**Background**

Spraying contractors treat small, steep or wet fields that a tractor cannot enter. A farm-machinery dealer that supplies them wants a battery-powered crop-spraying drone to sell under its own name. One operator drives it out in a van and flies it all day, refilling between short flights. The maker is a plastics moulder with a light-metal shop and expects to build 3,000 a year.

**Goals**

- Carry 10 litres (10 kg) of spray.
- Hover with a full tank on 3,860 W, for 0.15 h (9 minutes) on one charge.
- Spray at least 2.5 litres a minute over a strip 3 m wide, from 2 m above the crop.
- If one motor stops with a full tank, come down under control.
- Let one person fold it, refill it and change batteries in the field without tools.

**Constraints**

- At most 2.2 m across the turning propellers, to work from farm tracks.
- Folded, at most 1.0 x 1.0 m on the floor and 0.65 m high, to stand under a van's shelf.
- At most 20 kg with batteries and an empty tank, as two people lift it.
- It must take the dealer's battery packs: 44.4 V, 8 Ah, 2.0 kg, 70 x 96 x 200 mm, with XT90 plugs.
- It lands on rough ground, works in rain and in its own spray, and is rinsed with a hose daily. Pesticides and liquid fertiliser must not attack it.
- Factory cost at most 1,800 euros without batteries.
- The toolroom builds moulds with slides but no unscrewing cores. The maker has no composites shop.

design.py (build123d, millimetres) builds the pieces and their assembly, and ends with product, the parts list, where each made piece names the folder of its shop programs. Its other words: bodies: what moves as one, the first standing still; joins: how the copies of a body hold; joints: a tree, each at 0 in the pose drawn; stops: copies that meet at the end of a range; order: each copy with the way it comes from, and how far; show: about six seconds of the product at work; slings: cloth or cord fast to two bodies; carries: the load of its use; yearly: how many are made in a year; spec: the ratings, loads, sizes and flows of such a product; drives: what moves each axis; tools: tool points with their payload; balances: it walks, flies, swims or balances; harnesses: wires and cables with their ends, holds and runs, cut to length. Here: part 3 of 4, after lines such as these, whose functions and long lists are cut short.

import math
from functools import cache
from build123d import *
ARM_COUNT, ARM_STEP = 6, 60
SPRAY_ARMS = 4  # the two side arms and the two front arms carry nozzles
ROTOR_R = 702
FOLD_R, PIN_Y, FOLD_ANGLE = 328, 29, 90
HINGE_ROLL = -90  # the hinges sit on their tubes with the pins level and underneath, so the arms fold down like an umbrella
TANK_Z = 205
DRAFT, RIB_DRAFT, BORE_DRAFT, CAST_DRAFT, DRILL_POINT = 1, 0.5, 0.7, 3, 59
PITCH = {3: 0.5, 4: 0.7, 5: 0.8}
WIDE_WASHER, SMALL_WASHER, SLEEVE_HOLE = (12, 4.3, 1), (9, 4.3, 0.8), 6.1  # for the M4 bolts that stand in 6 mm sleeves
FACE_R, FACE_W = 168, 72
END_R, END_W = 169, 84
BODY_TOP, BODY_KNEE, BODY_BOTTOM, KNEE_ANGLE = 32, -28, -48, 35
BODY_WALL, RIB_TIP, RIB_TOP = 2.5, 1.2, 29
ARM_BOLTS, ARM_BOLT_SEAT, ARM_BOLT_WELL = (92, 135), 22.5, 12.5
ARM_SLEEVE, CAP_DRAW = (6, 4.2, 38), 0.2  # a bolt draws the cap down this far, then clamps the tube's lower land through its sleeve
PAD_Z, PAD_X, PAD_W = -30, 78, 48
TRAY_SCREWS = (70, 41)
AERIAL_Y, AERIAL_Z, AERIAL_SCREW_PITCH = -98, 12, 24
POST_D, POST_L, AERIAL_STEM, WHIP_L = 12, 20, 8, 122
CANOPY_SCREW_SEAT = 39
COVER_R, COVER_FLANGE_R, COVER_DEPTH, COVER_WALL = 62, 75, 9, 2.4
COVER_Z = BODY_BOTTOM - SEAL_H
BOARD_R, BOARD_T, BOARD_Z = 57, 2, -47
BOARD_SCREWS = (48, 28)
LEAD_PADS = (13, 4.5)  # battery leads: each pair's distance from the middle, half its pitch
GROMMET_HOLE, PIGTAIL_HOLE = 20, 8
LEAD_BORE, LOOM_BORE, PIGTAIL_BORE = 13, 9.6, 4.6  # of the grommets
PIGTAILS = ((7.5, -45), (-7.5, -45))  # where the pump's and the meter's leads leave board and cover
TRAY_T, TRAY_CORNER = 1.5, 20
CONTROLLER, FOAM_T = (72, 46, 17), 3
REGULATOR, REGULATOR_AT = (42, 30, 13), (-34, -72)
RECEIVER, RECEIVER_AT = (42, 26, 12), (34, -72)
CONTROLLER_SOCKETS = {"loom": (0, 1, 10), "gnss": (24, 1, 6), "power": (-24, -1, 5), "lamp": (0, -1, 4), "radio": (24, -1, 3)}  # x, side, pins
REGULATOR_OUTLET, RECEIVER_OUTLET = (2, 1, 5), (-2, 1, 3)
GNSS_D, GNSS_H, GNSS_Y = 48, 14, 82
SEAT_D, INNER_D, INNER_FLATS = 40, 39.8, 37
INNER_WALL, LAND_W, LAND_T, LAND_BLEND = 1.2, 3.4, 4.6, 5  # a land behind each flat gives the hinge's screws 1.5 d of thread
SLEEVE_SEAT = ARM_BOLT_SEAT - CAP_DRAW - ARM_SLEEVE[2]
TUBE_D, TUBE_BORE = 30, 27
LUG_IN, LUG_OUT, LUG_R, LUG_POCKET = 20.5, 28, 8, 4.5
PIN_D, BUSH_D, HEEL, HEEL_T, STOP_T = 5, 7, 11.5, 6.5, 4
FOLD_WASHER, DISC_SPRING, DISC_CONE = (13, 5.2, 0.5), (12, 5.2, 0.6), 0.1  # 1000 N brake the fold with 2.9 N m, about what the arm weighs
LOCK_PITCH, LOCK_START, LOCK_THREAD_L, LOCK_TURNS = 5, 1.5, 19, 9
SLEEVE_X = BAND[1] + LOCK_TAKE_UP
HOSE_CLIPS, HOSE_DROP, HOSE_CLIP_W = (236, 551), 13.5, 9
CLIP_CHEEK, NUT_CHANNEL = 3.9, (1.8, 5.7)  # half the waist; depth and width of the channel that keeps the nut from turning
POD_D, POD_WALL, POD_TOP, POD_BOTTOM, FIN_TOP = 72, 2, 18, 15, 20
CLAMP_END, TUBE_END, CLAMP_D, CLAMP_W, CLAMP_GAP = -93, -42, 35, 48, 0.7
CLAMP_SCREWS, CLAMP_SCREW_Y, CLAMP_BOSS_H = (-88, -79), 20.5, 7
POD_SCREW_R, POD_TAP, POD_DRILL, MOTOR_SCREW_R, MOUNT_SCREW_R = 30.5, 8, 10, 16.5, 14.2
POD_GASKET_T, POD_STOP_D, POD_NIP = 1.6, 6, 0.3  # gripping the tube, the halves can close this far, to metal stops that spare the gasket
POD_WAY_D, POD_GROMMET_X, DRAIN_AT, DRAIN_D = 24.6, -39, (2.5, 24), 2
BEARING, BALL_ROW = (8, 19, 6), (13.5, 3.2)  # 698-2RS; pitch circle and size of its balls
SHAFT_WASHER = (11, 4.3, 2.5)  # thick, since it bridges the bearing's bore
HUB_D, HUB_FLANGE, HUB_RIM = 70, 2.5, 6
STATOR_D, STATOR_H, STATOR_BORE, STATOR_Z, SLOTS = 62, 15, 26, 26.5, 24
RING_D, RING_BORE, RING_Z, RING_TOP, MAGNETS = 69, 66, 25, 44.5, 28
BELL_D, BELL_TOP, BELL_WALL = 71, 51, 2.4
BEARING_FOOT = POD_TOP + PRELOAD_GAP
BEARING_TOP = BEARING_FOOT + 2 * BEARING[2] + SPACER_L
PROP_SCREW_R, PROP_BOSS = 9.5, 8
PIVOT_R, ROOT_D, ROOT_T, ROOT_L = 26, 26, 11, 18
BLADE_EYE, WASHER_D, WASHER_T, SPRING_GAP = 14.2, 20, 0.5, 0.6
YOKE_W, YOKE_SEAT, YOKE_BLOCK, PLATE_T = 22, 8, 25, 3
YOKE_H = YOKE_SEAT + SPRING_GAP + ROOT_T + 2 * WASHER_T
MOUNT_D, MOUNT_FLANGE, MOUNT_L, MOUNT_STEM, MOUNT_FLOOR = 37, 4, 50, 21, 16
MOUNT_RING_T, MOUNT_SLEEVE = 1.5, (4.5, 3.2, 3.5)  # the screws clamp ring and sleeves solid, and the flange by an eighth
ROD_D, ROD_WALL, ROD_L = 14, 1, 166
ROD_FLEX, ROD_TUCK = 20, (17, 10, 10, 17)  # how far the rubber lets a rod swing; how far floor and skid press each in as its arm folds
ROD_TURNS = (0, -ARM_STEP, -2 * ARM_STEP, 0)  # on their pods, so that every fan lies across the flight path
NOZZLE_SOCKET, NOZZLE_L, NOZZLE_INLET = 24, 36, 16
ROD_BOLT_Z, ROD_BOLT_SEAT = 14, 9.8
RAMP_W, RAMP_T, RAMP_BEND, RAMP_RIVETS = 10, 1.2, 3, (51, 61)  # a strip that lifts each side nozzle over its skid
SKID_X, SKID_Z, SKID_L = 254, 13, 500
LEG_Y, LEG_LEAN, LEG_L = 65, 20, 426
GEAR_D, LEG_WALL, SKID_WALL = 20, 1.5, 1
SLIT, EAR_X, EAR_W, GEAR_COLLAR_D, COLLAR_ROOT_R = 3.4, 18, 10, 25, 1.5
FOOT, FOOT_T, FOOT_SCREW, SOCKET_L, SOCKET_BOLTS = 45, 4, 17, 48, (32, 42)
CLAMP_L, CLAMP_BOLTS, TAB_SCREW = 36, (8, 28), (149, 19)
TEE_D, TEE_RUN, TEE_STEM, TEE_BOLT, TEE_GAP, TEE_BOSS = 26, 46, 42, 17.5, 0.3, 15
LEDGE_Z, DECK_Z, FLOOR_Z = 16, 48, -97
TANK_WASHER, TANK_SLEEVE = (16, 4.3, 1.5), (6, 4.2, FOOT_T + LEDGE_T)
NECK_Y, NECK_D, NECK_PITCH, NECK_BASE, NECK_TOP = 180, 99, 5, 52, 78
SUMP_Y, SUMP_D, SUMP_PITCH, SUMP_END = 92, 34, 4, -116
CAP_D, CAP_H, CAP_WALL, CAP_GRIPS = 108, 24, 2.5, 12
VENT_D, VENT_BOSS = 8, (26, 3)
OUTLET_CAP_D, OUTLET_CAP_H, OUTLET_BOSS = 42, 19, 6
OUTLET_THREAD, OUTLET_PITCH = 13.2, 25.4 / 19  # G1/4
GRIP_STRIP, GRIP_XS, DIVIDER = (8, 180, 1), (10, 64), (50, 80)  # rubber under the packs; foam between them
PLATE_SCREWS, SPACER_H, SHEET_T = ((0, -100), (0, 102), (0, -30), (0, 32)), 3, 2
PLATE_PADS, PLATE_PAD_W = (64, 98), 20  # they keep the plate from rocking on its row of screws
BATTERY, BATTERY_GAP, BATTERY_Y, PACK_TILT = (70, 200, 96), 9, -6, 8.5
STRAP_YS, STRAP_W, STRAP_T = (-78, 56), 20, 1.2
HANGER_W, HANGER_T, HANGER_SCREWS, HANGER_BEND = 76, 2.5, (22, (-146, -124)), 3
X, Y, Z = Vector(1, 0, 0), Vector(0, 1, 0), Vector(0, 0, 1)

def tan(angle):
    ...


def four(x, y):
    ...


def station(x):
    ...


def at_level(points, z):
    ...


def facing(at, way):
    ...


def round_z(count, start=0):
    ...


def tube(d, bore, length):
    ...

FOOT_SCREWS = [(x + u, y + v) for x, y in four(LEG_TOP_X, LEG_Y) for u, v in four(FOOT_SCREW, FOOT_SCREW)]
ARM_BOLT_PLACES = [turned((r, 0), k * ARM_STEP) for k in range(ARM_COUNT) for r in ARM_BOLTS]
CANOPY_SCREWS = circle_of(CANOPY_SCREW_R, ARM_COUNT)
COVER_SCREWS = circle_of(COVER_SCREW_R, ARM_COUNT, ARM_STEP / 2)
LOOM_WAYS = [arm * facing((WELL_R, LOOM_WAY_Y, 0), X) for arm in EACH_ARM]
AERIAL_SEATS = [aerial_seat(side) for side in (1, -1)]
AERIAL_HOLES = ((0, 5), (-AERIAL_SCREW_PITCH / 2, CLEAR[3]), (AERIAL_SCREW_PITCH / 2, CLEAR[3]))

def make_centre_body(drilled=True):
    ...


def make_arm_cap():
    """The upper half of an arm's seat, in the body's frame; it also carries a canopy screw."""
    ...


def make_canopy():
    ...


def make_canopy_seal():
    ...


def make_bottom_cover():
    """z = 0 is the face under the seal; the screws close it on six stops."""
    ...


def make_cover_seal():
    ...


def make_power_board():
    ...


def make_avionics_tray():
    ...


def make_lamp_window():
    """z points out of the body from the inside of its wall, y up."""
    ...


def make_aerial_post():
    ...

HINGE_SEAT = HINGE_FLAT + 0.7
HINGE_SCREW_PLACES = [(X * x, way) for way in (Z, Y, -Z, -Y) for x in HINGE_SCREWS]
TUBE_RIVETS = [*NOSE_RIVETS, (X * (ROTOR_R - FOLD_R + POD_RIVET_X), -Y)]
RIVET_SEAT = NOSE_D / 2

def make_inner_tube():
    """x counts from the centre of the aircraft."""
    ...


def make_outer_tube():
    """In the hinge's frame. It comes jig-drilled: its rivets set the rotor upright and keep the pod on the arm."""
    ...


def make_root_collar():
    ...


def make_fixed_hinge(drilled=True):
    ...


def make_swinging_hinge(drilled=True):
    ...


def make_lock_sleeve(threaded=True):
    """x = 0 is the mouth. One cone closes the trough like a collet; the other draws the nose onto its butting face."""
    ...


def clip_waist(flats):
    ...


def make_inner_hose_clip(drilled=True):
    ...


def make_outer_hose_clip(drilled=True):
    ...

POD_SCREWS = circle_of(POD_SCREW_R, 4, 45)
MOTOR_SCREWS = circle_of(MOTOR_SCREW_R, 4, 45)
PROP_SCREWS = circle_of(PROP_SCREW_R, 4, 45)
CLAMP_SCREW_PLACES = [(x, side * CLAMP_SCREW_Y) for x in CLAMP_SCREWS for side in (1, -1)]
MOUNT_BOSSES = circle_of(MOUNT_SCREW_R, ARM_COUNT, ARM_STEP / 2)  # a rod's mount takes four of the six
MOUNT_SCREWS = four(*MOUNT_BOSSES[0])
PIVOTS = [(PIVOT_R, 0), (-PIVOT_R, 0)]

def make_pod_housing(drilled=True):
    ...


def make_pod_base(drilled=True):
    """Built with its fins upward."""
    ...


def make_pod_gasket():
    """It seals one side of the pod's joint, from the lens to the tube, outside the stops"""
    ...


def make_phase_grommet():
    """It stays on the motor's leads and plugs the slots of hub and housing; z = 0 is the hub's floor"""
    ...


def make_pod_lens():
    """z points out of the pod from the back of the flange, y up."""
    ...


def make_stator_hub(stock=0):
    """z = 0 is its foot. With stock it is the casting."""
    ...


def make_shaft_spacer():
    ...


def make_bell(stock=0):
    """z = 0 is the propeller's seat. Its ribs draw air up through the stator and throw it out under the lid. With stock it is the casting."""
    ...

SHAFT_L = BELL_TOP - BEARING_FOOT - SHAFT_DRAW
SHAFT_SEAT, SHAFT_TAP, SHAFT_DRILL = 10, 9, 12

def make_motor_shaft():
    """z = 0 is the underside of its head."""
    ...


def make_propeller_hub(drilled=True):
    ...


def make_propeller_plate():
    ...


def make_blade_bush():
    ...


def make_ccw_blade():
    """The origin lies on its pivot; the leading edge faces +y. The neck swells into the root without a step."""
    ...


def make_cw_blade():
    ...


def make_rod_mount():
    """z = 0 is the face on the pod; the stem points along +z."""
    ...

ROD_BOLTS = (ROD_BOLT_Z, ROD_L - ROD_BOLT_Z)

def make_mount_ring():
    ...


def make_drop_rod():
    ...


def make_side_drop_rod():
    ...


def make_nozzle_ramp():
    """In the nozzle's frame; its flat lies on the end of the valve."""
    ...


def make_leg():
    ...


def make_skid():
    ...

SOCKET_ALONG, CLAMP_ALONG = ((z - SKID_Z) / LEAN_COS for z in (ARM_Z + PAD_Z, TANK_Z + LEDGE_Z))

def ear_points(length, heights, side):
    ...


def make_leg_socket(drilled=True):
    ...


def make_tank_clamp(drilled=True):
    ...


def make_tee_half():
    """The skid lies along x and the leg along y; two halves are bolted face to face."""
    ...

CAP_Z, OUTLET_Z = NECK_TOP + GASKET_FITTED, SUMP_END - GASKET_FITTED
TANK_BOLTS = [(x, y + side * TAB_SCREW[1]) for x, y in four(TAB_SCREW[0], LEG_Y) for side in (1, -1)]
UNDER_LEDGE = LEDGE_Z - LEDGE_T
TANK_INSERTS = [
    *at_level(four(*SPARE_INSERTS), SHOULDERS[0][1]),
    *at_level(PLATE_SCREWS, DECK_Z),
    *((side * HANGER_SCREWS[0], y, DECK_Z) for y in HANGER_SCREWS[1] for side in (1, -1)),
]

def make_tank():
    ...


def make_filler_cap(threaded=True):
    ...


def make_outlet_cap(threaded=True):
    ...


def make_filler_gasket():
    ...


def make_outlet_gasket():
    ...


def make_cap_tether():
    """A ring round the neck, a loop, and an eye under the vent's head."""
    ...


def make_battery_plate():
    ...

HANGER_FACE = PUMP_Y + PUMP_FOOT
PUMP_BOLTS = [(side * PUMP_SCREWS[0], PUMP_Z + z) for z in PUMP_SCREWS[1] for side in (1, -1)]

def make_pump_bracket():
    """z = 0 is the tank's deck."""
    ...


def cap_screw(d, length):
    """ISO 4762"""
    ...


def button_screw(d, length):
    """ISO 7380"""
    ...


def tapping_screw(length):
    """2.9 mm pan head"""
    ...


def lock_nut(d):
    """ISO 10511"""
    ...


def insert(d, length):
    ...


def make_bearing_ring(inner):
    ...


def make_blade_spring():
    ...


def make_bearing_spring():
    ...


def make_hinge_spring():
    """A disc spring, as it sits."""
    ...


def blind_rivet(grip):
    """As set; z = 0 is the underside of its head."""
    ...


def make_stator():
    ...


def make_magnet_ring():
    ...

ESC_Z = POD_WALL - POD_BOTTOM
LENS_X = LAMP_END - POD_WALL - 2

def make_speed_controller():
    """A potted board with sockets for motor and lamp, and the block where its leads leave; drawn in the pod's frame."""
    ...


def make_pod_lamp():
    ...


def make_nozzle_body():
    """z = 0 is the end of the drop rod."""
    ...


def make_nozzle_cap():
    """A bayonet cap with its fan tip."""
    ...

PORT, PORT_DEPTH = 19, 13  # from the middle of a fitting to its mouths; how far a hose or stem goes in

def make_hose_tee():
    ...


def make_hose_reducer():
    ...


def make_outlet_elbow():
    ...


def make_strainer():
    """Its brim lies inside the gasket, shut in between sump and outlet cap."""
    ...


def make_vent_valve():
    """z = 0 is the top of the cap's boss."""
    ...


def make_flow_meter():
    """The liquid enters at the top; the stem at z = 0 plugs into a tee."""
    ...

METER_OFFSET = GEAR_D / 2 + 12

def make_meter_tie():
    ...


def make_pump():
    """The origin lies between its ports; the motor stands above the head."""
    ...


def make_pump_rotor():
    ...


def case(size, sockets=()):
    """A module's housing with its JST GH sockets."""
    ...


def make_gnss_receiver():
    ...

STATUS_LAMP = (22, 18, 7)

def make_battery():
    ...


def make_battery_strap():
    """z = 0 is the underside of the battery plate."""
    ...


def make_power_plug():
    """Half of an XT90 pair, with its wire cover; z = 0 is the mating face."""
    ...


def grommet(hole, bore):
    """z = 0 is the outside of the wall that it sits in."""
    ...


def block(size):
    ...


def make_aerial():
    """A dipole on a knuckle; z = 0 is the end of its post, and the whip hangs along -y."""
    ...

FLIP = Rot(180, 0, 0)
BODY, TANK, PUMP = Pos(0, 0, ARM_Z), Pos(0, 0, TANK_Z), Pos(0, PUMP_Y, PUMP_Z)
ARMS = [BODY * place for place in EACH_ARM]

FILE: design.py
HINGES = [arm * Pos(FOLD_R, 0) * Rot(HINGE_ROLL, 0, 0) for arm in ARMS]
PODS = [arm * Pos(ROTOR_R, 0) for arm in ARMS]
PROPS = [pod * Pos(0, 0, BELL_TOP) for pod in PODS]
LOOM_GROMMETS = [(BODY * way * Pos(0, 0, 0.15), pod * facing((POD_GROMMET_X, 0, 0), X)) for way, pod in zip(LOOM_WAYS, PODS)]
LENSES = [pod * station(LENS_X).location for pod in PODS]
BLADE_SEATS = [place * Pos(PIVOT_R, 0, YOKE_SEAT + SPRING_GAP + WASHER_T + ROOT_T / 2) for place in round_z(2)]
RED_LAMPS, BLUE_LAMPS = (0, 1, 5), (2, 3, 4)
ROD_SEATS = [pod * Pos(0, 0, -FIN_TOP) * Rot(0, 0, turn) for pod, turn in zip(PODS, ROD_TURNS)]
MOUNTS = [seat * FLIP for seat in ROD_SEATS]
NOZZLES = [seat * Pos(0, 0, -MOUNT_FLOOR - ROD_L) for seat in ROD_SEATS]
SIDE_NOZZLES, FRONT_NOZZLES = NOZZLES[::3], NOZZLES[1:3]
REDUCERS = [pod * facing((-42, 8 * side, -58), (-1, -0.15 * side, 1)) for pod, side in zip(PODS, (1, 1.5, -1.5, 1))]
LEGS = [side * Pos(SKID_X, y, SKID_Z) * Rot(0, -LEG_LEAN, 0) for side in round_z(2) for y in (-LEG_Y, LEG_Y)]
SOCKETS = [leg * Pos(0, 0, SOCKET_ALONG) * FLIP for leg in LEGS]
CLAMPS = [leg * Pos(0, 0, CLAMP_ALONG) for leg in LEGS]
TEES = [leg * Plane.YZ.location for leg in LEGS]
METER = LEGS[3] * Pos(-METER_OFFSET, 0, 76) * Rot(0, 0, 180)
HOSE_TEES = [METER * Pos(0, 0, -PORT) * Rot(0, 0, 55) * FLIP, Pos(172, 58, 419) * Rot(0, 0, -70), Pos(-178, 52, 419) * Rot(0, 0, -110)]
OUTLET = TANK * Pos(0, SUMP_Y, OUTLET_Z)
ELBOW = OUTLET * Pos(0, 0, -CAP_WALL - OUTLET_BOSS) * Rot(0, 0, -55)
FILLER = TANK * Pos(0, NECK_Y, CAP_Z)
PLATE_Z = TANK_Z + DECK_Z + SPACER_H
BATTERIES = [Pos(side * (BATTERY[0] + BATTERY_GAP) / 2, BATTERY_Y, PLATE_Z + SHEET_T + GRIP_STRIP[2]) for side in (1, -1)]
PLUGS = [Plane((26, -254, 274), x_dir=(0, 1, 0), z_dir=(9, 0, 4)).location, Plane((-88, -172, 312), x_dir=(1, 0, 0), z_dir=(0, 4, 3)).location]
DECK_TOP = BODY * Pos(0, 0, BODY_TOP + TRAY_T)
CONTROLLER_PLACE, GNSS_PLACE = DECK_TOP * Pos(0, 0, FOAM_T), DECK_TOP * Pos(0, GNSS_Y) * Rot(0, 0, -45)
REGULATOR_PLACE, RECEIVER_PLACE = DECK_TOP * Pos(REGULATOR_AT), DECK_TOP * Pos(RECEIVER_AT)
WINDOW_PLACE = BODY * Plane.XZ.offset(END_R - BODY_WALL).location
STATUS_PLACE = WINDOW_PLACE * Pos(0, 19, -0.05) * FLIP
POSTS = [BODY * seat.location for seat in AERIAL_SEATS]
AERIALS = [post * Pos(0, 0, POST_L) for post in POSTS]


def copies(piece, frames, points=((0, 0, 0),), way=Z):
    """The piece at each point of each frame, with its z axis along way."""
    return [frame * (Pos(p) if way == Z else facing(p, way)) * piece for frame in frames for p in points]


def tee_points(side):
    return [(x, TEE_BOLT, side * (EAR_W / 2 - 0.5)) for x in (TEE_BOLT, -TEE_BOLT)]


if __name__ == "__main__":
    lens, nozzle_cap, plug = make_pod_lens(), make_nozzle_cap(), make_power_plug()
    bearing_levels = [(0, 0, BEARING_FOOT), (0, 0, BEARING_TOP - BEARING[2])]
    spray_arms, world = ARMS[:SPRAY_ARMS], [Location()]
    clip_heads, clip_nuts = ([(r, side * CLIP_CHEEK, clip_waist(d)) for r, d in zip(HOSE_CLIPS, (INNER_FLATS, TUBE_D))] for side in (1, -1))
    assembly = Compound(children=[
        BODY * make_centre_body(),  # Centre body-1
        BODY * make_canopy(),  # Canopy-1
        BODY * Pos(0, 0, BODY_TOP) * make_canopy_seal(),  # Canopy seal-1
        *copies(insert(3, 6), [BODY], at_level(CANOPY_SCREWS, BODY_TOP)),  # Canopy insert
        *copies(tube(6, 3.05, WASHER_T), [BODY], at_level(CANOPY_SCREWS, CANOPY_SCREW_SEAT)),  # Canopy washer
        *copies(cap_screw(3, 12), [BODY], at_level(CANOPY_SCREWS, CANOPY_SCREW_SEAT + WASHER_T)),  # Canopy screw
        WINDOW_PLACE * make_lamp_window(),  # Lamp window-1
        STATUS_PLACE * case(STATUS_LAMP),  # Status lamp-1
        BODY * Pos(0, 0, COVER_Z) * make_bottom_cover(),  # Bottom cover-1
        BODY * Pos(0, 0, COVER_Z) * make_cover_seal(),  # Cover seal-1
        *copies(tapping_screw(9.5), [BODY], at_level(COVER_SCREWS, COVER_Z - COVER_WALL), -Z),  # Cover screw
        *copies(grommet(GROMMET_HOLE, LEAD_BORE), [BODY], [(side * LEAD_PADS[0], 0, COVER_Z - COVER_DEPTH) for side in (1, -1)]),  # Grommet

        *copies(grommet(PIGTAIL_HOLE, PIGTAIL_BORE), [BODY], at_level(PIGTAILS, COVER_Z - COVER_DEPTH)),  # Pigtail grommet
        *copies(grommet(GROMMET_HOLE, LOOM_BORE), [place for pair in LOOM_GROMMETS for place in pair]),  # Loom grommet
        BODY * Pos(0, 0, BOARD_Z) * make_power_board(),  # Power board-1
        *copies(tapping_screw(9.5), [BODY], at_level(four(*BOARD_SCREWS), BOARD_Z + BOARD_T)),  # Board screw
        BODY * Pos(0, 0, BODY_TOP) * make_avionics_tray(),  # Avionics tray-1
        *copies(tapping_screw(9.5), [DECK_TOP], at_level(four(*TRAY_SCREWS), 0)),  # Tray screw
        DECK_TOP * case((*CONTROLLER[:2], FOAM_T)),  # Foam pad-1
        CONTROLLER_PLACE * case(CONTROLLER, CONTROLLER_SOCKETS.values()),  # Flight controller-1
        REGULATOR_PLACE * case(REGULATOR, [REGULATOR_OUTLET]),  # Regulator-1
        RECEIVER_PLACE * case(RECEIVER, [RECEIVER_OUTLET]),  # Receiver-1
        GNSS_PLACE * make_gnss_receiver(),  # GNSS receiver-1
        *copies(make_aerial_post(), POSTS),  # Aerial post
        *copies(cap_screw(3, 10), POSTS, [(x, 0, 3) for x, d in AERIAL_HOLES[1:]]),  # Post screw
        *copies(lock_nut(3), POSTS, [(x, 0, AERIAL_Z * tan(DRAFT) - BODY_WALL) for x, d in AERIAL_HOLES[1:]], -Z),  # Post nut
        *copies(make_aerial(), AERIALS),  # Aerial
        *copies(make_inner_tube(), ARMS),  # Inner tube
        *copies(make_arm_cap(), ARMS),  # Arm cap
        *copies(tube(*ARM_SLEEVE), [BODY], at_level(ARM_BOLT_PLACES, SLEEVE_SEAT)),  # Arm sleeve
        *copies(tube(*WIDE_WASHER), [arm * side for arm in ARMS for side in (Location(), FLIP)], [(r, 0, ARM_BOLT_SEAT) for r in ARM_BOLTS]),  # Arm washer
        *copies(cap_screw(4, 55), [BODY], at_level(ARM_BOLT_PLACES, ARM_BOLT_SEAT + WIDE_WASHER[2])),  # Arm bolt
        *copies(lock_nut(4), [BODY], at_level(ARM_BOLT_PLACES, -ARM_BOLT_SEAT - WIDE_WASHER[2]), -Z),  # Arm nut
        *copies(make_root_collar(), ARMS, [(FACE_R, 0, 0)]),  # Root collar
        *copies(make_fixed_hinge(), HINGES),  # Fixed hinge
        *copies(button_screw(3, 8), [h * facing(at + way * HINGE_SEAT, way) for h in HINGES for at, way in HINGE_SCREW_PLACES]),  # Hinge screw
        *copies(tube(BUSH_D + 0.08, PIN_D + 0.05, LUG_OUT - LUG_IN), HINGES, [(0, PIN_Y, LUG_IN), (0, PIN_Y, -LUG_OUT)]),  # Hinge bush
        *copies(cap_screw(5, 65), HINGES, [(0, PIN_Y, LUG_OUT)]),  # Hinge pin
        *copies(tube(*FOLD_WASHER), HINGES, [(0, PIN_Y, LUG_IN - FOLD_WASHER[2]), (0, PIN_Y, -LUG_IN)]),  # Friction washer
        *copies(make_hinge_spring(), HINGES, [(0, PIN_Y, -LUG_OUT - k * DISC_SPRING[2]) for k in range(2)], -Z),  # Hinge spring
        *copies(lock_nut(5), HINGES, [(0, PIN_Y, -LUG_OUT - 2 * DISC_SPRING[2] - DISC_CONE)], -Z),  # Hinge nut
        *copies(make_swinging_hinge(), HINGES),  # Swinging hinge
        *copies(make_lock_sleeve(), HINGES, [(SLEEVE_X, 0, 0)]),  # Lock sleeve
        *copies(make_outer_tube(), HINGES),  # Outer tube
        *copies(blind_rivet(RIVET_SEAT - TUBE_BORE / 2), [h * facing(at + way * RIVET_SEAT, way) for h in HINGES for at, way in TUBE_RIVETS]),  # Tube rivet
        *copies(make_pod_housing(), PODS),  # Pod housing
        *copies(make_pod_base(), [pod * FLIP for pod in PODS]),  # Pod base
        *copies(make_pod_gasket(), [pod * side for pod in PODS for side in (Location(), FLIP)], [(0, 0, -POD_GASKET_T / 2)]),  # Pod gasket
        *copies(cap_screw(3, 20), PODS, at_level(POD_SCREWS, -POD_BOTTOM), -Z),  # Pod screw
        *copies(cap_screw(3, 14), PODS, at_level(CLAMP_SCREW_PLACES, CLAMP_BOSS_H)),  # Clamp screw
        *copies(make_speed_controller(), PODS),  # Speed controller
        *copies(lens, [LENSES[k] for k in RED_LAMPS]),  # Red lens
        *copies(lens, [LENSES[k] for k in BLUE_LAMPS]),  # Blue lens
        *copies(make_pod_lamp(), LENSES),  # Pod lamp
        *copies(make_stator_hub(), PODS, [(0, 0, POD_TOP)]),  # Stator hub
        *copies(cap_screw(3, 8), PODS, at_level(MOTOR_SCREWS, POD_TOP - POD_WALL), -Z),  # Motor screw
        *copies(make_stator(), PODS, [(0, 0, STATOR_Z)]),  # Stator
        *copies(make_bearing_ring(inner=False), PODS, bearing_levels),  # Bearing outer ring
        *copies(make_bearing_ring(inner=True), PODS, bearing_levels),  # Bearing inner ring
        *copies(make_bearing_spring(), PODS, [(0, 0, POD_TOP)]),  # Bearing spring
        *copies(make_phase_grommet(), PODS, [(0, 0, POD_TOP + HUB_FLANGE)]),  # Phase grommet
        *copies(make_shaft_spacer(), PODS, [(0, 0, BEARING_FOOT + BEARING[2])]),  # Shaft spacer
        *copies(make_magnet_ring(), PODS, [(0, 0, RING_Z)]),  # Magnet ring
        *copies(make_bell(), PROPS),  # Bell
        *copies(make_motor_shaft(), PROPS),  # Motor shaft
        *copies(tube(*SHAFT_WASHER), PODS, [(0, 0, BEARING_FOOT - SHAFT_WASHER[2])]),  # Shaft washer
        *copies(button_screw(4, 10), PODS, [(0, 0, BEARING_FOOT - SHAFT_WASHER[2])], -Z),  # Shaft screw
        *copies(make_propeller_hub(), PROPS),  # Propeller hub
        *copies(make_propeller_plate(), PROPS, [(0, 0, YOKE_H)]),  # Propeller plate
        *copies(cap_screw(3, 30), PROPS, at_level(PROP_SCREWS, YOKE_H + PLATE_T)),  # Propeller screw
        *copies(make_ccw_blade(), [prop * seat for prop in PROPS[1::2] for seat in BLADE_SEATS]),  # CCW blade
        *copies(make_cw_blade(), [prop * seat for prop in PROPS[::2] for seat in BLADE_SEATS]),  # CW blade
        *copies(make_blade_bush(), PROPS, at_level(PIVOTS, YOKE_SEAT)),  # Blade bush
        *copies(make_blade_spring(), PROPS, at_level(PIVOTS, YOKE_SEAT)),  # Blade spring
        *copies(tube(WASHER_D, BLADE_EYE, WASHER_T), PROPS, at_level(PIVOTS, YOKE_SEAT + SPRING_GAP) + at_level(PIVOTS, YOKE_H - WASHER_T)),  # Blade washer
        *copies(button_screw(4, 22), PROPS, at_level(PIVOTS, YOKE_H + PLATE_T)),  # Blade bolt
        *copies(make_rod_mount(), MOUNTS),  # Rod mount
        *copies(tube(*MOUNT_SLEEVE), MOUNTS, at_level(MOUNT_SCREWS, 0)),  # Mount sleeve
        *copies(make_mount_ring(), MOUNTS, [(0, 0, MOUNT_SLEEVE[2])]),  # Mount ring
        *copies(button_screw(3, 10), MOUNTS, at_level(MOUNT_SCREWS, MOUNT_SLEEVE[2] + MOUNT_RING_T)),  # Mount screw
        *copies(make_drop_rod(), FRONT_NOZZLES),  # Drop rod
        *copies(make_side_drop_rod(), SIDE_NOZZLES),  # Side drop rod
        *copies(make_nozzle_ramp(), SIDE_NOZZLES),  # Nozzle ramp
        *copies(blind_rivet(RAMP_T + ROD_WALL), SIDE_NOZZLES, [(ROD_D / 2 + RAMP_T, 0, z) for z in RAMP_RIVETS], X),  # Ramp rivet
        *copies(make_nozzle_body(), NOZZLES),  # Nozzle body
        *copies(cap_screw(3, 25), NOZZLES, [(-ROD_BOLT_SEAT, 0, z) for z in ROD_BOLTS], -X),  # Rod bolt
        *copies(lock_nut(3), NOZZLES, [(ROD_BOLT_SEAT, 0, z) for z in ROD_BOLTS], X),  # Rod nut
        *copies(nozzle_cap, NOZZLES[:3], [(0, 0, -NOZZLE_L)]),  # Green nozzle cap
        NOZZLES[3] * Pos(0, 0, -NOZZLE_L) * nozzle_cap,  # Red nozzle cap-1
        *copies(make_inner_hose_clip(), spray_arms, [(HOSE_CLIPS[0], 0, 0)]),  # Inner hose clip
        *copies(make_outer_hose_clip(), spray_arms, [(HOSE_CLIPS[1], 0, 0)]),  # Outer hose clip
        *copies(cap_screw(3, 12), spray_arms, clip_heads, Y),  # Hose clip screw
        *copies(Rot(Z=30) * lock_nut(3), spray_arms, clip_nuts, -Y),  # Hose clip nut
        *copies(make_hose_reducer(), REDUCERS),  # Hose reducer
        *copies(make_hose_tee(), HOSE_TEES),  # Hose tee
        *copies(make_leg_socket(), SOCKETS),  # Leg socket
        *copies(insert(4, 8), [BODY], at_level(FOOT_SCREWS, PAD_Z), -Z),  # Leg insert
        *copies(cap_screw(4, 12), [BODY], at_level(FOOT_SCREWS, PAD_Z - FOOT_T), -Z),  # Leg screw
        *copies(make_leg(), LEGS, [(0, 0, GEAR_D / 2)]),  # Leg
        *copies(make_skid(), [leg * Pos(0, LEG_Y - SKID_L / 2) * Rot(-90, 0, 0) for leg in LEGS[::2]]),  # Skid
        *copies(make_tee_half(), [tee * Rot(0, angle, 0) for tee in TEES for angle in (0, 180)]),  # Tee half
        *copies(button_screw(3, 35), TEES, [(0, 0, TEE_BOSS)]),  # Skid bolt
        *copies(lock_nut(3), TEES, [(0, 0, -TEE_BOSS)], -Z),  # Skid nut
        *copies(make_tank_clamp(), CLAMPS),  # Tank clamp
        *copies(cap_screw(3, 16), SOCKETS, ear_points(SOCKET_L, SOCKET_BOLTS, 1), Y),  # Gear bolt
        *copies(cap_screw(3, 16), CLAMPS, ear_points(CLAMP_L, CLAMP_BOLTS, 1), Y),  # Gear bolt
        *copies(cap_screw(3, 16), TEES, tee_points(1)),  # Gear bolt
        *copies(lock_nut(3), SOCKETS, ear_points(SOCKET_L, SOCKET_BOLTS, -1), -Y),  # Gear nut
        *copies(lock_nut(3), CLAMPS, ear_points(CLAMP_L, CLAMP_BOLTS, -1), -Y),  # Gear nut
        *copies(lock_nut(3), TEES, tee_points(-1), -Z),  # Gear nut
        TANK * make_tank(),  # Tank-1
        *copies(insert(4, 8), [TANK], TANK_INSERTS),  # Tank insert
        *copies(tube(*TANK_SLEEVE), [TANK], at_level(TANK_BOLTS, UNDER_LEDGE)),  # Tank sleeve
        *copies(tube(*SMALL_WASHER), [TANK], at_level(TANK_BOLTS, LEDGE_Z + FOOT_T)),  # Tab washer
        *copies(cap_screw(4, 30), [TANK], at_level(TANK_BOLTS, LEDGE_Z + FOOT_T + SMALL_WASHER[2])),  # Tank bolt
        *copies(tube(*TANK_WASHER), [TANK], at_level(TANK_BOLTS, UNDER_LEDGE), -Z),  # Tank washer
        *copies(lock_nut(4), [TANK], at_level(TANK_BOLTS, UNDER_LEDGE - TANK_WASHER[2]), -Z),  # Tank nut
        FILLER * make_filler_cap(),  # Filler cap-1
        FILLER * FLIP * make_filler_gasket(),  # Filler gasket-1
        FILLER * Pos(0, 0, CAP_WALL + VENT_BOSS[1]) * make_vent_valve(),  # Vent valve-1
        TANK * Pos(0, NECK_Y, NECK_BASE) * Rot(0, 0, 90) * make_cap_tether(),  # Cap tether-1
        OUTLET * FLIP * make_outlet_cap(),  # Outlet cap-1
        OUTLET * make_outlet_gasket(),  # Outlet gasket-1
        OUTLET * make_strainer(),  # Strainer-1
        ELBOW * make_outlet_elbow(),  # Outlet elbow-1
        *copies(tube(12, 4.3, SPACER_H), [TANK], at_level(PLATE_SCREWS, DECK_Z)),  # Plate spacer
        *copies(case((PLATE_PAD_W, PLATE_PAD_W, SPACER_H)), [TANK], at_level(four(*PLATE_PADS), DECK_Z + SPACER_H), -Z),  # Plate pad
        Pos(0, 0, PLATE_Z) * make_battery_plate(),  # Battery plate-1
        *copies(button_screw(4, 12), world, at_level(PLATE_SCREWS, PLATE_Z + SHEET_T)),  # Plate screw
        *copies(block(GRIP_STRIP), world, [(side * x, BATTERY_Y, PLATE_Z + SHEET_T) for x in GRIP_XS for side in (1, -1)]),  # Grip strip
        Pos(0, 0, PLATE_Z + SHEET_T) * block((BATTERY_GAP, *DIVIDER)),  # Pack divider-1
        *copies(make_battery(), BATTERIES),  # Battery
        *copies(make_battery_strap(), world, [(0, y, PLATE_Z) for y in STRAP_YS]),  # Battery strap
        *copies(plug, PLUGS),  # Power plug
        *copies(plug, [place * FLIP for place in PLUGS]),  # Battery plug
        TANK * Pos(0, 0, DECK_Z) * make_pump_bracket(),  # Pump bracket-1
        *copies(tube(*SMALL_WASHER), [TANK * Pos(0, 0, HANGER_T)], TANK_INSERTS[-4:]),  # Hanger washer
        *copies(button_screw(4, 10), [TANK * Pos(0, 0, HANGER_T + SMALL_WASHER[2])], TANK_INSERTS[-4:]),  # Hanger screw
        PUMP * make_pump(),  # Pump-1
        PUMP * make_pump_rotor(),  # Pump rotor-1
        *copies(cap_screw(4, 14), world, [(x, HANGER_FACE - 6, z) for x, z in PUMP_BOLTS], -Y),  # Pump bolt
        *copies(lock_nut(4), world, [(x, HANGER_FACE + HANGER_T, z) for x, z in PUMP_BOLTS], Y),  # Pump nut
        METER * make_flow_meter(),  # Flow meter-1
        LEGS[3] * Pos(0, 0, 112) * make_meter_tie(),  # Meter tie-1
    ])


# ---------------------------------------------------------------- pieces
NYLON, DIE_CAST, BLACK, ANODISED, PAINTED = "PA6-GF30", "aluminium A380", "#23282a plastic", "#1f2224 anodised", "#2a2d30 paint"
MADE = {
    "Centre body": (NYLON, "#1f2b29 plastic"), "Canopy": ("ASA", "#1c4fd6 plastic"), "Canopy seal": ("foam", "black rubber"),
    "Bottom cover": (NYLON + " V0", BLACK), "Power board": ("FR4", "black plastic"), "Avionics tray": ("phenolic laminate", BLACK),
    "Lamp window": ("PC", "#b9c2b4 plastic"), "Aerial post": (NYLON, BLACK), "Arm cap": (NYLON, BLACK), "Cover seal": ("foam", "black rubber"),
    "Inner tube": ("aluminium 6063-T6", ANODISED), "Root collar": ("rubber EPDM", "black rubber"),
    "Fixed hinge": (NYLON, BLACK), "Swinging hinge": (NYLON, BLACK), "Lock sleeve": (NYLON, BLACK),
    "Inner hose clip": ("PA6", BLACK), "Outer hose clip": ("PA6", BLACK),
    "Pod housing": (DIE_CAST, PAINTED), "Pod base": (DIE_CAST, PAINTED), "Stator hub": (DIE_CAST, PAINTED), "Bell": (DIE_CAST, PAINTED),
    "Pod gasket": ("silicone", "black rubber"), "Phase grommet": ("silicone", "black rubber"), "Motor shaft": ("stainless steel 303", "stainless steel"),
    "Shaft spacer": ("aluminium 6061-T6", "aluminium"), "Blade bush": ("aluminium 6061-T6", ANODISED), "Mount ring": ("aluminium 5052-H32", ANODISED),
    "Propeller hub": (DIE_CAST, PAINTED), "Propeller plate": ("aluminium 5052-H32", ANODISED),
    "CCW blade": (NYLON, "#3a3c3f plastic"), "CW blade": (NYLON, "#3a3c3f plastic"),
    "Rod mount": ("rubber EPDM", "black rubber"), "Drop rod": ("aluminium 6061-T6", ANODISED),
    "Side drop rod": ("aluminium 6061-T6", ANODISED), "Nozzle ramp": ("stainless steel 304", "stainless steel"),
    "Leg": ("aluminium 6061-T6", ANODISED), "Skid": ("aluminium 6061-T6", ANODISED),
    "Leg socket": (NYLON, BLACK), "Tank clamp": (NYLON, BLACK), "Tee half": (NYLON, BLACK),
    "Tank": ("HDPE", "#d9dcc8 plastic"), "Filler cap": ("PP", BLACK), "Outlet cap": ("PP", BLACK),
    "Filler gasket": ("rubber EPDM", "black rubber"), "Outlet gasket": ("rubber EPDM", "black rubber"), "Cap tether": ("rubber EPDM", "black rubber"),
    "Battery plate": ("aluminium 5052-H32", ANODISED), "Pump bracket": ("aluminium 5052-H32", ANODISED),
}
STANDARD = {
    "Canopy insert": "INSERT M3x6", "Leg insert": "INSERT M4x8", "Tank insert": "INSERT M4x8",
    "Bearing outer ring": "BEARING 698", "Bearing inner ring": "BEARING 698",
}
FASTENERS = {
    "Canopy screw": "ISO4762 M3x12", "Arm bolt": "ISO4762 M4x55", "Arm nut": "ISO10511 M4",
    "Hinge screw": "ISO7380 M3x8", "Hinge pin": "ISO4762 M5x65", "Hinge nut": "ISO10511 M5",
    "Pod screw": "ISO4762 M3x20", "Clamp screw": "ISO4762 M3x14", "Motor screw": "ISO4762 M3x8", "Shaft screw": "ISO7380 M4x10",
    "Propeller screw": "ISO4762 M3x30", "Mount screw": "ISO7380 M3x10",
    "Leg screw": "ISO4762 M4x12", "Gear bolt": "ISO4762 M3x16", "Gear nut": "ISO10511 M3", "Skid bolt": "ISO7380 M3x35", "Skid nut": "ISO10511 M3",
    "Tank bolt": "ISO4762 M4x30", "Tab washer": "ISO7089 M4", "Tank nut": "ISO10511 M4", "Plate screw": "ISO7380 M4x12", "Hanger screw": "ISO7380 M4x10",
    "Hanger washer": "ISO7089 M4", "Pump bolt": "ISO4762 M4x14", "Pump nut": "ISO10511 M4", "Rod bolt": "ISO4762 M3x25", "Rod nut": "ISO10511 M3",
    "Post screw": "ISO4762 M3x10", "Post nut": "ISO10511 M3", "Hose clip screw": "ISO4762 M3x12", "Hose clip nut": "ISO10511 M3",
    **dict.fromkeys(("Cover screw", "Board screw", "Tray screw"), "TAPPING 2.9x9.5"),
}
MOTOR = "frameless outrunner motor 6215, 180 rpm/V, 24 slots, 28 poles, 50 V 2000 W"
PUMP_UNIT = "diaphragm pump with brushless motor 48 V 60 W, 5 L/min, 0.35 MPa, IP67"
UNITS = {  # what is ordered, material, finish, grams
    "Stator": (MOTOR, "electrical steel M270-35A", "copper", 195),
    "Magnet ring": (MOTOR, "mild steel S235", PAINTED, 80),
    "Speed controller": ("potted FOC speed controller 61 V 80 A with MR60 socket, PWM input and 5 V lamp output", "PBT-GF30", "#17472e plastic", 55),
    "Pod lamp": ("potted LED lamp module 5 V 0.6 W, IP67", "FR4", "white plastic", 3),
    "Blade washer": ("nylon thrust washer 14.2 x 20 x 0.5", "PA6", "white plastic", 0.1),
    "Blade spring": ("curved spring washer 14.2 x 20 x 0.3, 1.6 high when free", "stainless spring steel 301", "stainless steel", 0.5),
    "Bearing spring": ("curved spring washer 14.5 x 18.6 x 0.3, 2.2 high when free", "stainless spring steel 301", "stainless steel", 0.3),
    "Hinge spring": ("disc spring 5.2 x 12 x 0.6, 0.95 high when free", "stainless spring steel 301", "stainless steel", 0.4),
    "Friction washer": ("fibre friction washer 5.2 x 13 x 0.5", "phenolic laminate", BLACK, 0.1),
    "Arm sleeve": ("spacer sleeve 4.2 x 6 x 38", "aluminium 6061-T6", "aluminium", 1.5),
    "Arm washer": ("washer 4.3 x 12 x 1", "stainless steel 304", "stainless steel", 0.8),
    "Tank sleeve": ("spacer sleeve 4.2 x 6 x 20", "stainless steel 304", "stainless steel", 2.3),
    "Tank washer": ("washer 4.3 x 16 x 1.5", "stainless steel 304", "stainless steel", 2.2),
    "Tube rivet": ("closed-end blind rivet 3.2 x 9.5", "stainless steel 304", "stainless steel", 0.7),
    "Ramp rivet": ("closed-end blind rivet 3.2 x 8", "stainless steel 304", "stainless steel", 0.6),
    "Grip strip": ("self-adhesive rubber strip 8 x 180 x 1", "rubber EPDM", "black rubber", 1.7),
    "Pack divider": ("self-adhesive closed-cell foam block 9 x 50 x 80", "foam", "black rubber", 4),
    "Canopy washer": ("nylon sealing washer 3 x 6 x 0.5", "PA6", BLACK, 0.1),
    "Mount sleeve": ("spacer sleeve 3.2 x 4.5 x 3.5", "stainless steel 304", "stainless steel", 0.2),
    "Plate pad": ("self-adhesive rubber pad 20 x 20 x 3", "rubber EPDM", "black rubber", 1.4),
    "Shaft washer": ("thick washer 4.3 x 11 x 2.5", "stainless steel 304", "stainless steel", 1.6),
    "Hinge bush": ("plain bush 5 x 7 x 7.5", "brass C360", "brass", 1.2),
    "Outer tube": ("roll-wrapped carbon fibre tube 30 x 27 x 318, drilled", "carbon fibre", "#26282b plastic", 66),
    "Flight controller": ("agricultural flight controller 5 V 3 W with gyros, accelerometers and barometer", "aluminium 6061-T6", ANODISED, 87),
    "Foam pad": ("double-sided foam pad 72 x 46 x 3", "foam", "grey plastic", 2),
    "Regulator": ("power module 60 V to 5 V 3 A with voltage sensing", "aluminium 6061-T6", ANODISED, 32),
    "Receiver": ("2.4 GHz control receiver 5 V 1 W", "ABS", BLACK, 17),
    "GNSS receiver": ("satellite receiver with compass 5 V 0.5 W", "ABS", "white plastic", 32),
    "Status lamp": ("status LED module 5 V 0.5 W", "PC", "white plastic", 6),
    "Aerial": ("2.4 GHz dipole aerial with knuckle and coaxial lead", "ABS", BLACK, 12),
    "Grommet": ("rubber grommet 13 x 20", "rubber EPDM", "black rubber", 1.5),
    "Loom grommet": ("slit rubber grommet 9.6 x 20", "rubber EPDM", "black rubber", 2),
    "Pigtail grommet": ("rubber grommet 4.6 x 8", "rubber EPDM", "black rubber", 0.4),
    "Battery": ("lithium polymer pack 12S 44.4 V 8 Ah 25 C with fuse, thermistor and a protection board that blocks reverse current", "ABS", "#27345e plastic", 2000),
    "Battery strap": ("hook-and-loop strap 20 x 560", "fabric", "black fabric", 12),
    "Battery plug": ("XT90-S anti-spark plug, female", "PA6", "#f0b81c plastic", 9),
    "Power plug": ("XT90 plug, male", "PA6", "#f0b81c plastic", 8),
    "Pump": (PUMP_UNIT, NYLON, BLACK, 310),
    "Pump rotor": (PUMP_UNIT, "mild steel S235", "steel", 80),
    "Flow meter": ("turbine flow meter 5 V, 0.3 to 6 L/min", "acetal (POM)", BLACK, 32),
    "Meter tie": ("cable tie 4.6 x 200", "PA6", BLACK, 1),
    "Hose tee": ("push-fit tee 8 mm", "acetal (POM)", BLACK, 11),
    "Hose reducer": ("push-fit reducer 8 to 6 mm", "acetal (POM)", BLACK, 7),
    "Outlet elbow": ("push-fit long elbow G1/4 with O-ring to 12 mm", "acetal (POM)", BLACK, 24),
    "Strainer": ("hat strainer 50 mesh", "PP", "white plastic", 3),
    "Vent valve": ("tank breather valve", "PP", BLACK, 4),
    "Nozzle body": ("nozzle body with diaphragm anti-drip valve and 6 mm push-fit", "acetal (POM)", BLACK, 34),
    "Green nozzle cap": ("green bayonet cap with 110-02 flat fan tip, 0.8 L/min at 3 bar", "acetal (POM)", "#12915f plastic", 8),
    "Red nozzle cap": ("red bayonet cap with 110-02 flat fan tip, 0.8 L/min at 3 bar", "acetal (POM)", "#c8281e plastic", 8),
    "Plate spacer": ("spacer 4.3 x 12 x 3", "PA6", BLACK, 0.4),
}


def thread(male, d, pitch, start, end):
    return {"male": male, "d": d, "pitch": pitch, "from": tuple(start), "to": tuple(end)}


def tapped(d, points, way, depth):
    return [thread(False, d, PITCH[d], p, Vector(p) + way * depth) for p in points]


THREADS = {
    "Inner tube": [t for at, way in HINGE_SCREW_PLACES for t in tapped(3, [X * FOLD_R + at + way * INNER_FLATS / 2], -way, LAND_T)],
    "Pod housing": tapped(3, at_level(POD_SCREWS, 0), Z, POD_TAP),
    "Pod base": tapped(3, at_level(CLAMP_SCREW_PLACES, CLAMP_GAP), Z, CLAMP_BOSS_H - CLAMP_GAP) + tapped(3, at_level(MOUNT_BOSSES, FIN_TOP), -Z, FIN_TOP + ESC_Z),
    "Stator hub": tapped(3, at_level(MOTOR_SCREWS, 0), Z, STATOR_Z - POD_TOP - 1),
    "Bell": tapped(3, at_level(PROP_SCREWS, 0), -Z, PROP_BOSS),
    "Motor shaft": tapped(4, [(0, 0, -SHAFT_L)], Z, SHAFT_TAP),
    "Propeller hub": tapped(4, at_level(PIVOTS, YOKE_SEAT), -Z, YOKE_SEAT),
    "Outlet cap": [thread(False, OUTLET_THREAD, OUTLET_PITCH, Z * (CAP_WALL + OUTLET_BOSS), Z * 0)],
    "Outlet elbow": [thread(True, OUTLET_THREAD, OUTLET_PITCH, Z * 0, Z * (CAP_WALL + OUTLET_BOSS))],
}
pieces = {name: {"folder": name.lower().replace(" ", "_"), "material": material, "finish": finish} for name, (material, finish) in MADE.items()}
pieces |= {name: {"folder": "pod_lens", "material": "PC", "finish": finish} for name, finish in (("Red lens", "#ff3a24 plastic"), ("Blue lens", "#3a62ff plastic"))}
pieces |= {name: {"bought": what} for name, what in STANDARD.items()}
pieces |= {name: {"bought": what, "material": "stainless steel 304", "finish": "stainless steel"} for name, what in FASTENERS.items()}
pieces |= {name: dict(zip(("bought", "material", "finish", "grams"), unit)) for name, unit in UNITS.items()}
pieces["Blade bolt"] = {"bought": "ISO7380 M4x22", "finish": "zinc steel"}  # class 10.9
pieces["Blade spring"]["flexible"] = pieces["Bearing spring"]["flexible"] = True
pieces["Tube rivet"]["set"] = pieces["Ramp rivet"]["set"] = True
for name, threads in THREADS.items():
    pieces[name]["threads"] = threads


# ---------------------------------------------------------------- bodies, joins and joints
def nth(name, k, count=1):
    """The names of the k-th set of count copies."""
    return [f"{name}-{k * count + i + 1}" for i in range(count)]


def point(frame, x=0, y=0, z=0):
    return [round(v, 3) for v in (frame * Pos(x, y, z)).position]


def direction(frame, way):
    return [round(v, 6) for v in ((frame * Pos(way)).position - frame.position).normalized()]


def blades(k):
    return nth("CCW blade" if k % 2 else "CW blade", k // 2, 2)


def lens_of(k):
    return f"Red lens-{RED_LAMPS.index(k) + 1}" if k in RED_LAMPS else f"Blue lens-{BLUE_LAMPS.index(k) + 1}"


def cap_of(k):
    return "Red nozzle cap-1" if k == SPRAY_ARMS - 1 else f"Green nozzle cap-{k + 1}"


def rod_of(k):
    return f"Drop rod-{k}" if k % 3 else f"Side drop rod-{k // 3 + 1}"


def joint(name, kind, on, frame, axis, **more):
    return {"name": name, "type": kind, "on": on, "moves": name, "at": point(frame), "axis": direction(frame, axis), **more}


def stowed(n):
    """Sleeve undone, blades laid back and drop rod tucked in: the arm may fold."""
    rod = {f"rod {n}": ROD_TUCK[n - 1]} if n <= SPRAY_ARMS else {}
    return {f"lock {n}": 360 * LOCK_TURNS, f"rotor {n}": 90, f"blade {n}a": 90, f"blade {n}b": -90, **rod}


ON_ARM = {"Swinging hinge": 1, "Outer tube": 1, "Pod housing": 1, "Pod base": 1, "Pod screw": 4, "Clamp screw": 4, "Speed controller": 1,
          "Pod gasket": 2, "Pod lamp": 1, "Stator hub": 1, "Motor screw": 4, "Stator": 1, "Bearing outer ring": 2, "Bearing spring": 1,
          "Phase grommet": 1, "Tube rivet": 3}
ON_SPRAY_ARM = {"Rod mount": 1, "Mount sleeve": 4, "Mount ring": 1, "Mount screw": 4, "Outer hose clip": 1, "Hose reducer": 1}
ON_ROTOR = {"Bell": 1, "Magnet ring": 1, "Motor shaft": 1, "Bearing inner ring": 2, "Shaft spacer": 1, "Shaft washer": 1, "Shaft screw": 1,
            "Propeller hub": 1, "Propeller plate": 1, "Propeller screw": 4, "Blade bush": 2, "Blade spring": 2, "Blade washer": 4, "Blade bolt": 2}

bodies = {"frame": ["Centre body-1"], "pump": ["Pump rotor-1"], "filler cap": ["Filler cap-1", "Filler gasket-1", "Vent valve-1"]}
joints = [
    joint("pump", "hinge", "frame", PUMP, Z),
    joint("filler cap", "screw", "frame", FILLER, Z, pitch=NECK_PITCH, range=[0, 1800], comes_out=True),
]
drives = [{"joint": "pump", "by": ["Pump-1", "Pump rotor-1"], "rated": 0.15, "peak": 0.25, "speed": 18000}]
stops = []
joins = [
    ["Lamp window-1", "Centre body-1", "glue"], ["Status lamp-1", "Lamp window-1", "glue"],
    # Self-adhesive tape.
    ["Flight controller-1", "Foam pad-1", "glue"], ["Canopy seal-1", "Centre body-1", "glue"], ["Cover seal-1", "Bottom cover-1", "glue"],
    *([f"{name}-1", "Avionics tray-1", "glue"] for name in ("Foam pad", "Regulator", "Receiver", "GNSS receiver")),
    *([copy, "Battery plate-1", "glue"] for copy in (*nth("Plate pad", 0, 4), *nth("Grip strip", 0, 4), "Pack divider-1")),
    # Inserts are melted into their cored holes with a hot tip; they are drawn without their knurl, which is 0.5 larger
    *([copy, "Centre body-1", "press"] for copy in nth("Leg insert", 0, len(FOOT_SCREWS))),
    *([copy, "Tank-1", "press"] for copy in nth("Tank insert", 0, len(TANK_INSERTS))),
    ["Filler gasket-1", "Filler cap-1", "press"], ["Outlet gasket-1", "Outlet cap-1", "press"], ["Vent valve-1", "Filler cap-1", "snap"],
    ["Hose tee-1", "Flow meter-1", "press"],  # the tee's toothed collet grips the meter's stem
    *([strap, held, "tie"] for strap in nth("Battery strap", 0, 2) for held in ("Battery plate-1", *nth("Battery", 0, 2))),  # closed by hook and loop
    ["Meter tie-1", "Leg-4", "tie"], ["Meter tie-1", "Flow meter-1", "tie"],
]
for n in (1, 2):
    joins += [[f"Aerial-{n}", f"Aerial post-{n}", "glue"]]
for n in range(1, len(LEGS) + 1):
    joins += [[f"Leg socket-{n}", f"Leg-{n}", "clamp"], [f"Tank clamp-{n}", f"Leg-{n}", "clamp"]]
    joins += [[half, f"Leg-{n}", "clamp"] for half in nth("Tee half", n - 1, 2)]
for k in range(ARM_COUNT):
    n = k + 1
    bodies[f"fold {n}"] = [copy for name, count in ON_ARM.items() for copy in nth(name, k, count)] + [lens_of(k), f"Loom grommet-{2 * n}"]
    bodies[f"lock {n}"] = nth("Lock sleeve", k)
    bodies[f"rotor {n}"] = [copy for name, count in ON_ROTOR.items() for copy in nth(name, k, count)]
    joints += [
        joint(f"fold {n}", "hinge", "frame", HINGES[k] * Pos(0, PIN_Y), Z, range=[0, FOLD_ANGLE], after=stowed(n),
              holds_by=[f"Lock sleeve-{n}", f"Fixed hinge-{n}"]),
        joint(f"lock {n}", "screw", f"fold {n}", HINGES[k], X, pitch=LOCK_PITCH, range=[0, 360 * LOCK_TURNS], comes_out=True),
        joint(f"rotor {n}", "hinge", f"fold {n}", PODS[k] * Pos(0, 0, STATOR_Z), Z),
    ]
    drives += [{"joint": f"rotor {n}", "by": [f"Stator-{n}", f"Magnet ring-{n}"], "rated": 1.1, "peak": 2.5, "speed": 39000}]
    stops += [{"joint": f"fold {n}", "at": at, "between": [f"Swinging hinge-{n}", f"Fixed hinge-{n}"]} for at in (0, FOLD_ANGLE)]
    for letter, blade, seat, washer in zip("ab", blades(k), BLADE_SEATS, nth("Blade washer", k, 4)):
        bodies[f"blade {n}{letter}"] = [blade]
        joints += [joint(f"blade {n}{letter}", "hinge", f"rotor {n}", PROPS[k] * seat, Z, range=[-90, 90], holds_by=[washer, blade])]
    joins += [[f"{a}-{n}", f"{b}-{n}", how] for a, b, how in (
        ("Root collar", "Inner tube", "press"), ("Outer tube", "Swinging hinge", "glue"), ("Pod housing", "Outer tube", "clamp"),
        ("Pod base", "Outer tube", "clamp"), ("Speed controller", "Pod base", "glue"), ("Stator", "Stator hub", "glue"),
        ("Magnet ring", "Bell", "glue"), ("Motor shaft", "Bell", "press"), ("Phase grommet", "Stator hub", "press"), ("Canopy insert", "Arm cap", "press"))]
    joins += [[lens_of(k), f"Pod base-{n}", "glue"], [f"Pod lamp-{n}", lens_of(k), "glue"]]  # the lens is bedded in silicone all round
    joins += [[rivet, f"Outer tube-{n}", "stake"] for rivet in nth("Tube rivet", k, 3)]
    joins += [[copy, f"{seat}-{n}", "press"] for name, seat in (("Hinge bush", "Fixed hinge"), ("Bearing inner ring", "Motor shaft")) for copy in nth(name, k, 2)]
    joins += [[f"Bearing outer ring-{2 * n}", f"Stator hub-{n}", "press"]]
    if k < SPRAY_ARMS:
        bodies[f"fold {n}"] += [copy for name, count in ON_SPRAY_ARM.items() for copy in nth(name, k, count)]
        bodies[f"fold {n}"] += [f"Hose clip screw-{2 * n}", f"Hose clip nut-{2 * n}"]
        bodies[f"rod {n}"] = [rod_of(k), f"Nozzle body-{n}", cap_of(k), *nth("Rod bolt", k, 2), *nth("Rod nut", k, 2)]
        # The rubber bends every way, not about one axis only
        joints += [joint(f"rod {n}", "hinge", f"fold {n}", MOUNTS[k] * Pos(0, 0, 10), -Y, range=[-ROD_FLEX, ROD_FLEX], flexes=f"Rod mount-{n}")]
        joins += [[rod_of(k), f"Rod mount-{n}", "press"], *([f"{part} hose clip-{n}", f"{part} tube-{n}", "clamp"] for part in ("Inner", "Outer"))]
        joins += [[cap_of(k), f"Nozzle body-{n}", "press"]]  # a quarter-turn bayonet on a rubber seat
    if k % 3 == 0:
        bodies[f"rod {n}"] += nth("Nozzle ramp", k // 3) + nth("Ramp rivet", k // 3, 2)
        joins += [[rivet, rod_of(k), "stake"] for rivet in nth("Ramp rivet", k // 3, 2)]


# ---------------------------------------------------------------- order of assembly
def put(names, way=None, travel=30, frame=Location()):
    step = {"put": [names] if isinstance(names, str) else names}
    return step if way is None else step | {"from": direction(frame, way), "travel": travel}


def screw_on(name, frame, way, pitch, travel):
    """A step for what runs up a coarse thread."""
    turning = 5 * pitch
    moves = [[v * length for v in direction(frame, way)] for length in (turning, travel - turning)]
    return put(name) | {"path": moves, "lead": pitch, "at": point(frame)}


def group(name, *steps):
    return {"group": name, "steps": list(steps)}


def pod_steps(k):
    def fit(name, way=None, travel=30, count=1):
        return put(nth(name, k, count), way, travel, PODS[k])

    lower, upper = ([*nth("Bearing outer ring", 2 * k + i), *nth("Bearing inner ring", 2 * k + i)] for i in (0, 1))
    return [
        # Each bell is balanced with putty between its ribs, and blades are paired by mass
        group(f"bell {k + 1}", fit("Bell"), fit("Magnet ring", -Z), fit("Motor shaft", Z, 40)),
        group(f"lamp {k + 1}", put(lens_of(k)), fit("Pod lamp", -X)),
        group(f"pod {k + 1}", fit("Stator hub"), fit("Phase grommet", Z), fit("Stator", Z), put(upper, -Z), fit("Shaft spacer", -Z), put(lower, -Z),
              put(f"@bell {k + 1}", Z, 40), fit("Shaft washer", -Z), fit("Shaft screw", -Z), fit("Bearing spring", -Z), fit("Pod housing", -Z),
              fit("Motor screw", -Z, 40, 4)),
        group(f"base {k + 1}", fit("Pod base"), fit("Speed controller", Z), put(f"@lamp {k + 1}", Z), put(f"Loom grommet-{2 * k + 2}", Z), fit("Pod gasket", Z, 30, 2)),
    ]


def arm_steps(k):
    def fit(name, way=None, travel=30, count=1, frame=ARMS[k]):
        return put(nth(name, k, count), way, travel, frame)

    hinge, sprays = HINGES[k], k < SPRAY_ARMS
    steps = [fit("Inner tube"), fit("Fixed hinge", X, 70)]
    steps += [put(nth("Hinge screw", 4 * k + i, 2), way, 20, hinge) for i, (at, way) in enumerate(HINGE_SCREW_PLACES[::2])]
    steps += [put(bush, way, 20, hinge) for bush, way in zip(nth("Hinge bush", k, 2), (Z, -Z))]
    *nose_rivets, pod_rivet = (put(rivet, way, 20, hinge) for rivet, (at, way) in zip(nth("Tube rivet", k, 3), TUBE_RIVETS))
    steps += [fit("Swinging hinge", X, 60), fit("Friction washer", Y, 20, 2, hinge), fit("Hinge pin", Z, 70, frame=hinge),
              *(put(spring, -Z, 20, hinge) for spring in nth("Hinge spring", k, 2)), fit("Hinge nut", -Z, frame=hinge),
              fit("Outer tube", X, 70), *nose_rivets, screw_on(nth("Lock sleeve", k), hinge, X, LOCK_PITCH, 340)]
    if sprays:
        steps += [fit("Inner hose clip", -X, 170), fit("Outer hose clip", X, 130), fit("Hose clip screw", Y, 30, 2), fit("Hose clip nut", -Y, 30, 2)]
    return [
        group(f"arm {k + 1}", *steps, fit("Root collar", -X, 110)),
        group(f"cap {k + 1}", fit("Arm cap"), fit("Canopy insert", Z)),
        put(f"@arm {k + 1}", X, 100, ARMS[k]), put(f"@cap {k + 1}", Z), fit("Arm sleeve", Z, 50, 2), put(nth("Arm washer", 2 * k, 2), Z),
        fit("Arm bolt", Z, 70, 2), put(nth("Arm washer", 2 * k + 1, 2), -Z), fit("Arm nut", -Z, 40, 2),
        *pod_steps(k), put(f"@pod {k + 1}", Z, 40), pod_rivet, put(f"@base {k + 1}", -Z), put(f"Loom grommet-{2 * k + 1}", -X, 10, ARMS[k]),
        fit("Pod screw", -Z, 30, 4), fit("Clamp screw", Z, 30, 4),
    ]


def gear_steps(side):
    legs = (2 * side, 2 * side + 1)

    def bolts(i, frame, way):
        return [put(nth("Gear bolt", i, 2), way, 25, frame), put(nth("Gear nut", i, 2), -way, 15, frame)]

    steps = []
    for i in legs:
        screws = [f"Leg screw-{j + 1}" for j, p in enumerate(FOOT_SCREWS) if math.dist(p, point(SOCKETS[i])[:2]) < FOOT]
        steps += [put(nth("Leg socket", i), -Z), put(screws, -Z, 14), put(nth("Leg", i), -Z, 50, LEGS[i]), *bolts(i, SOCKETS[i], Y),
                  put(nth("Tank clamp", i), -Z, 270, LEGS[i]), *bolts(len(LEGS) + i, CLAMPS[i], Y)]
    steps += [put([f"Tee half-{2 * i + 2}" for i in legs], -Z, 30, TEES[legs[0]]), put(nth("Skid", side), Z, 30, TEES[legs[0]])]
    for i in legs:
        steps += [put(f"Tee half-{2 * i + 1}", Z, 30, TEES[i]), *bolts(2 * len(LEGS) + i, TEES[i], Z),
                  put(nth("Skid bolt", i), Z, 40, TEES[i]), put(nth("Skid nut", i), -Z, 15, TEES[i])]
    return steps


def nozzle_steps(k):
    ramp = [] if k % 3 else [put(nth("Nozzle ramp", k // 3), X, 30, NOZZLES[k]), put(nth("Ramp rivet", k // 3, 2), X, 15, NOZZLES[k])]
    return [put(nth("Rod mount", k), -Z), put(nth("Mount sleeve", k, 4), -Z), put(nth("Mount ring", k), -Z, 50), put(nth("Mount screw", k, 4), -Z),
            put(rod_of(k), -Z, 40), put(nth("Nozzle body", k), -Z), put(nth("Rod bolt", k, 2), -X, 30, NOZZLES[k]), put(nth("Rod nut", k, 2), X, 15, NOZZLES[k]),
            put(cap_of(k), -Z), *ramp, put(nth("Hose reducer", k), Y, 40, PODS[k])]


def propeller_steps(k):
    washers = nth("Blade washer", k, 4)
    return [
        group(f"propeller {k + 1}", put(nth("Propeller hub", k)), put(nth("Blade bush", k, 2), Z), put(nth("Blade spring", k, 2), Z),
              put(washers[:2], Z), put(blades(k), Z), put(washers[2:], Z), put(nth("Propeller plate", k), Z), put(nth("Blade bolt", k, 2), Z)),
        put(f"@propeller {k + 1}", Z), put(nth("Propeller screw", k, 4), Z),
    ]


order = [
    put("Centre body-1"), put(nth("Leg insert", 0, 16), -Z),
    group("cover", put("Bottom cover-1"), put("Cover seal-1", Z), put(nth("Grommet", 0, 2) + nth("Pigtail grommet", 0, 2), -Z)),
    group("power", put("Power board-1"), put("@cover", -Z), put(nth("Board screw", 0, 4), Z)),
    put("@power", -Z, 40), put(nth("Cover screw", 0, 6), -Z),
    *(step for k in range(ARM_COUNT) for step in arm_steps(k)),
    *gear_steps(0), *gear_steps(1),
    group("outlet", put("Outlet cap-1"), put("Outlet gasket-1", Z), put("Outlet elbow-1", -Z), put("Strainer-1", Z)),
    group("battery plate", put("Battery plate-1"), put(nth("Plate pad", 0, 4), -Z), put(nth("Grip strip", 0, 4), Z)),
    group("filler", put("Filler cap-1"), put("Filler gasket-1", -Z)),
    group("pump", put(["Pump-1", "Pump rotor-1"]), put("Pump bracket-1", Y), put(nth("Pump bolt", 0, 4), -Y), put(nth("Pump nut", 0, 4), Y)),
    group("tank", put("Tank-1"), put(nth("Tank insert", 0, len(TANK_INSERTS)), Z), screw_on("@outlet", OUTLET, -Z, SUMP_PITCH, 60),
          put("Cap tether-1", Z, 40), screw_on("@filler", FILLER, Z, NECK_PITCH, 40), put("Vent valve-1", Z),
          put(nth("Plate spacer", 0, 4), Z), put("@battery plate", Z, 50), put(nth("Plate screw", 0, 4), Z), put("Pack divider-1", Z),
          put("@pump", Z, 120), put(nth("Hanger washer", 0, 4), Z), put(nth("Hanger screw", 0, 4), Z)),
    put("@tank", -Z, 320),
    *(put(nth(name, 0, len(TANK_BOLTS)), way, 32) for name, way in (("Tank sleeve", Z), ("Tab washer", Z), ("Tank bolt", Z), ("Tank washer", -Z), ("Tank nut", -Z))),
    group("meter", put("Flow meter-1"), put("Hose tee-1", -Z, 12, METER)), put("@meter", -X, 30, LEGS[3]), {"put": ["Meter tie-1"], "in_place": "tied"},
    put("Hose tee-2", X), put("Hose tee-3", -X),
    *(step for k in range(SPRAY_ARMS) for step in nozzle_steps(k)),
    *(step for i, post in enumerate(POSTS) for step in (
        put(nth("Aerial post", i), Z, 20, post), put(nth("Post screw", i, 2), Z, 20, post), put(nth("Post nut", i, 2), -Z, 6, post),
        put(nth("Aerial", i), Z, 20, post))),
    group("status lamp", put("Lamp window-1"), put("Status lamp-1", Y)), put("@status lamp", Z),
    put("Avionics tray-1", Z), put(nth("Tray screw", 0, 4), Z), put(["Foam pad-1", "Regulator-1", "Receiver-1", "GNSS receiver-1"], Z),
    put("Flight controller-1", Z), put("Canopy seal-1", Z), put("Canopy-1", Z, 40), put(nth("Canopy washer", 0, 6), Z), put(nth("Canopy screw", 0, 6), Z),
    *(step for k in range(ARM_COUNT) for step in propeller_steps(k)),
    put(nth("Power plug", 0, 2), -Y),
    # To come out, a pack is tipped up on its rear edge and drawn forward over the filler cap, under the leads.
    put(nth("Battery", 0, 2), Y.rotate(Axis.X, PACK_TILT), 380) | {"turn": {"at": point(BATTERIES[0], y=-BATTERY[1] / 2), "axis": [1, 0, 0], "angle": PACK_TILT}},
    {"put": nth("Battery strap", 0, 2), "in_place": "threaded"},
    *(put(nth("Battery plug", i), -Z, 12, place) for i, place in enumerate(PLUGS)),
]
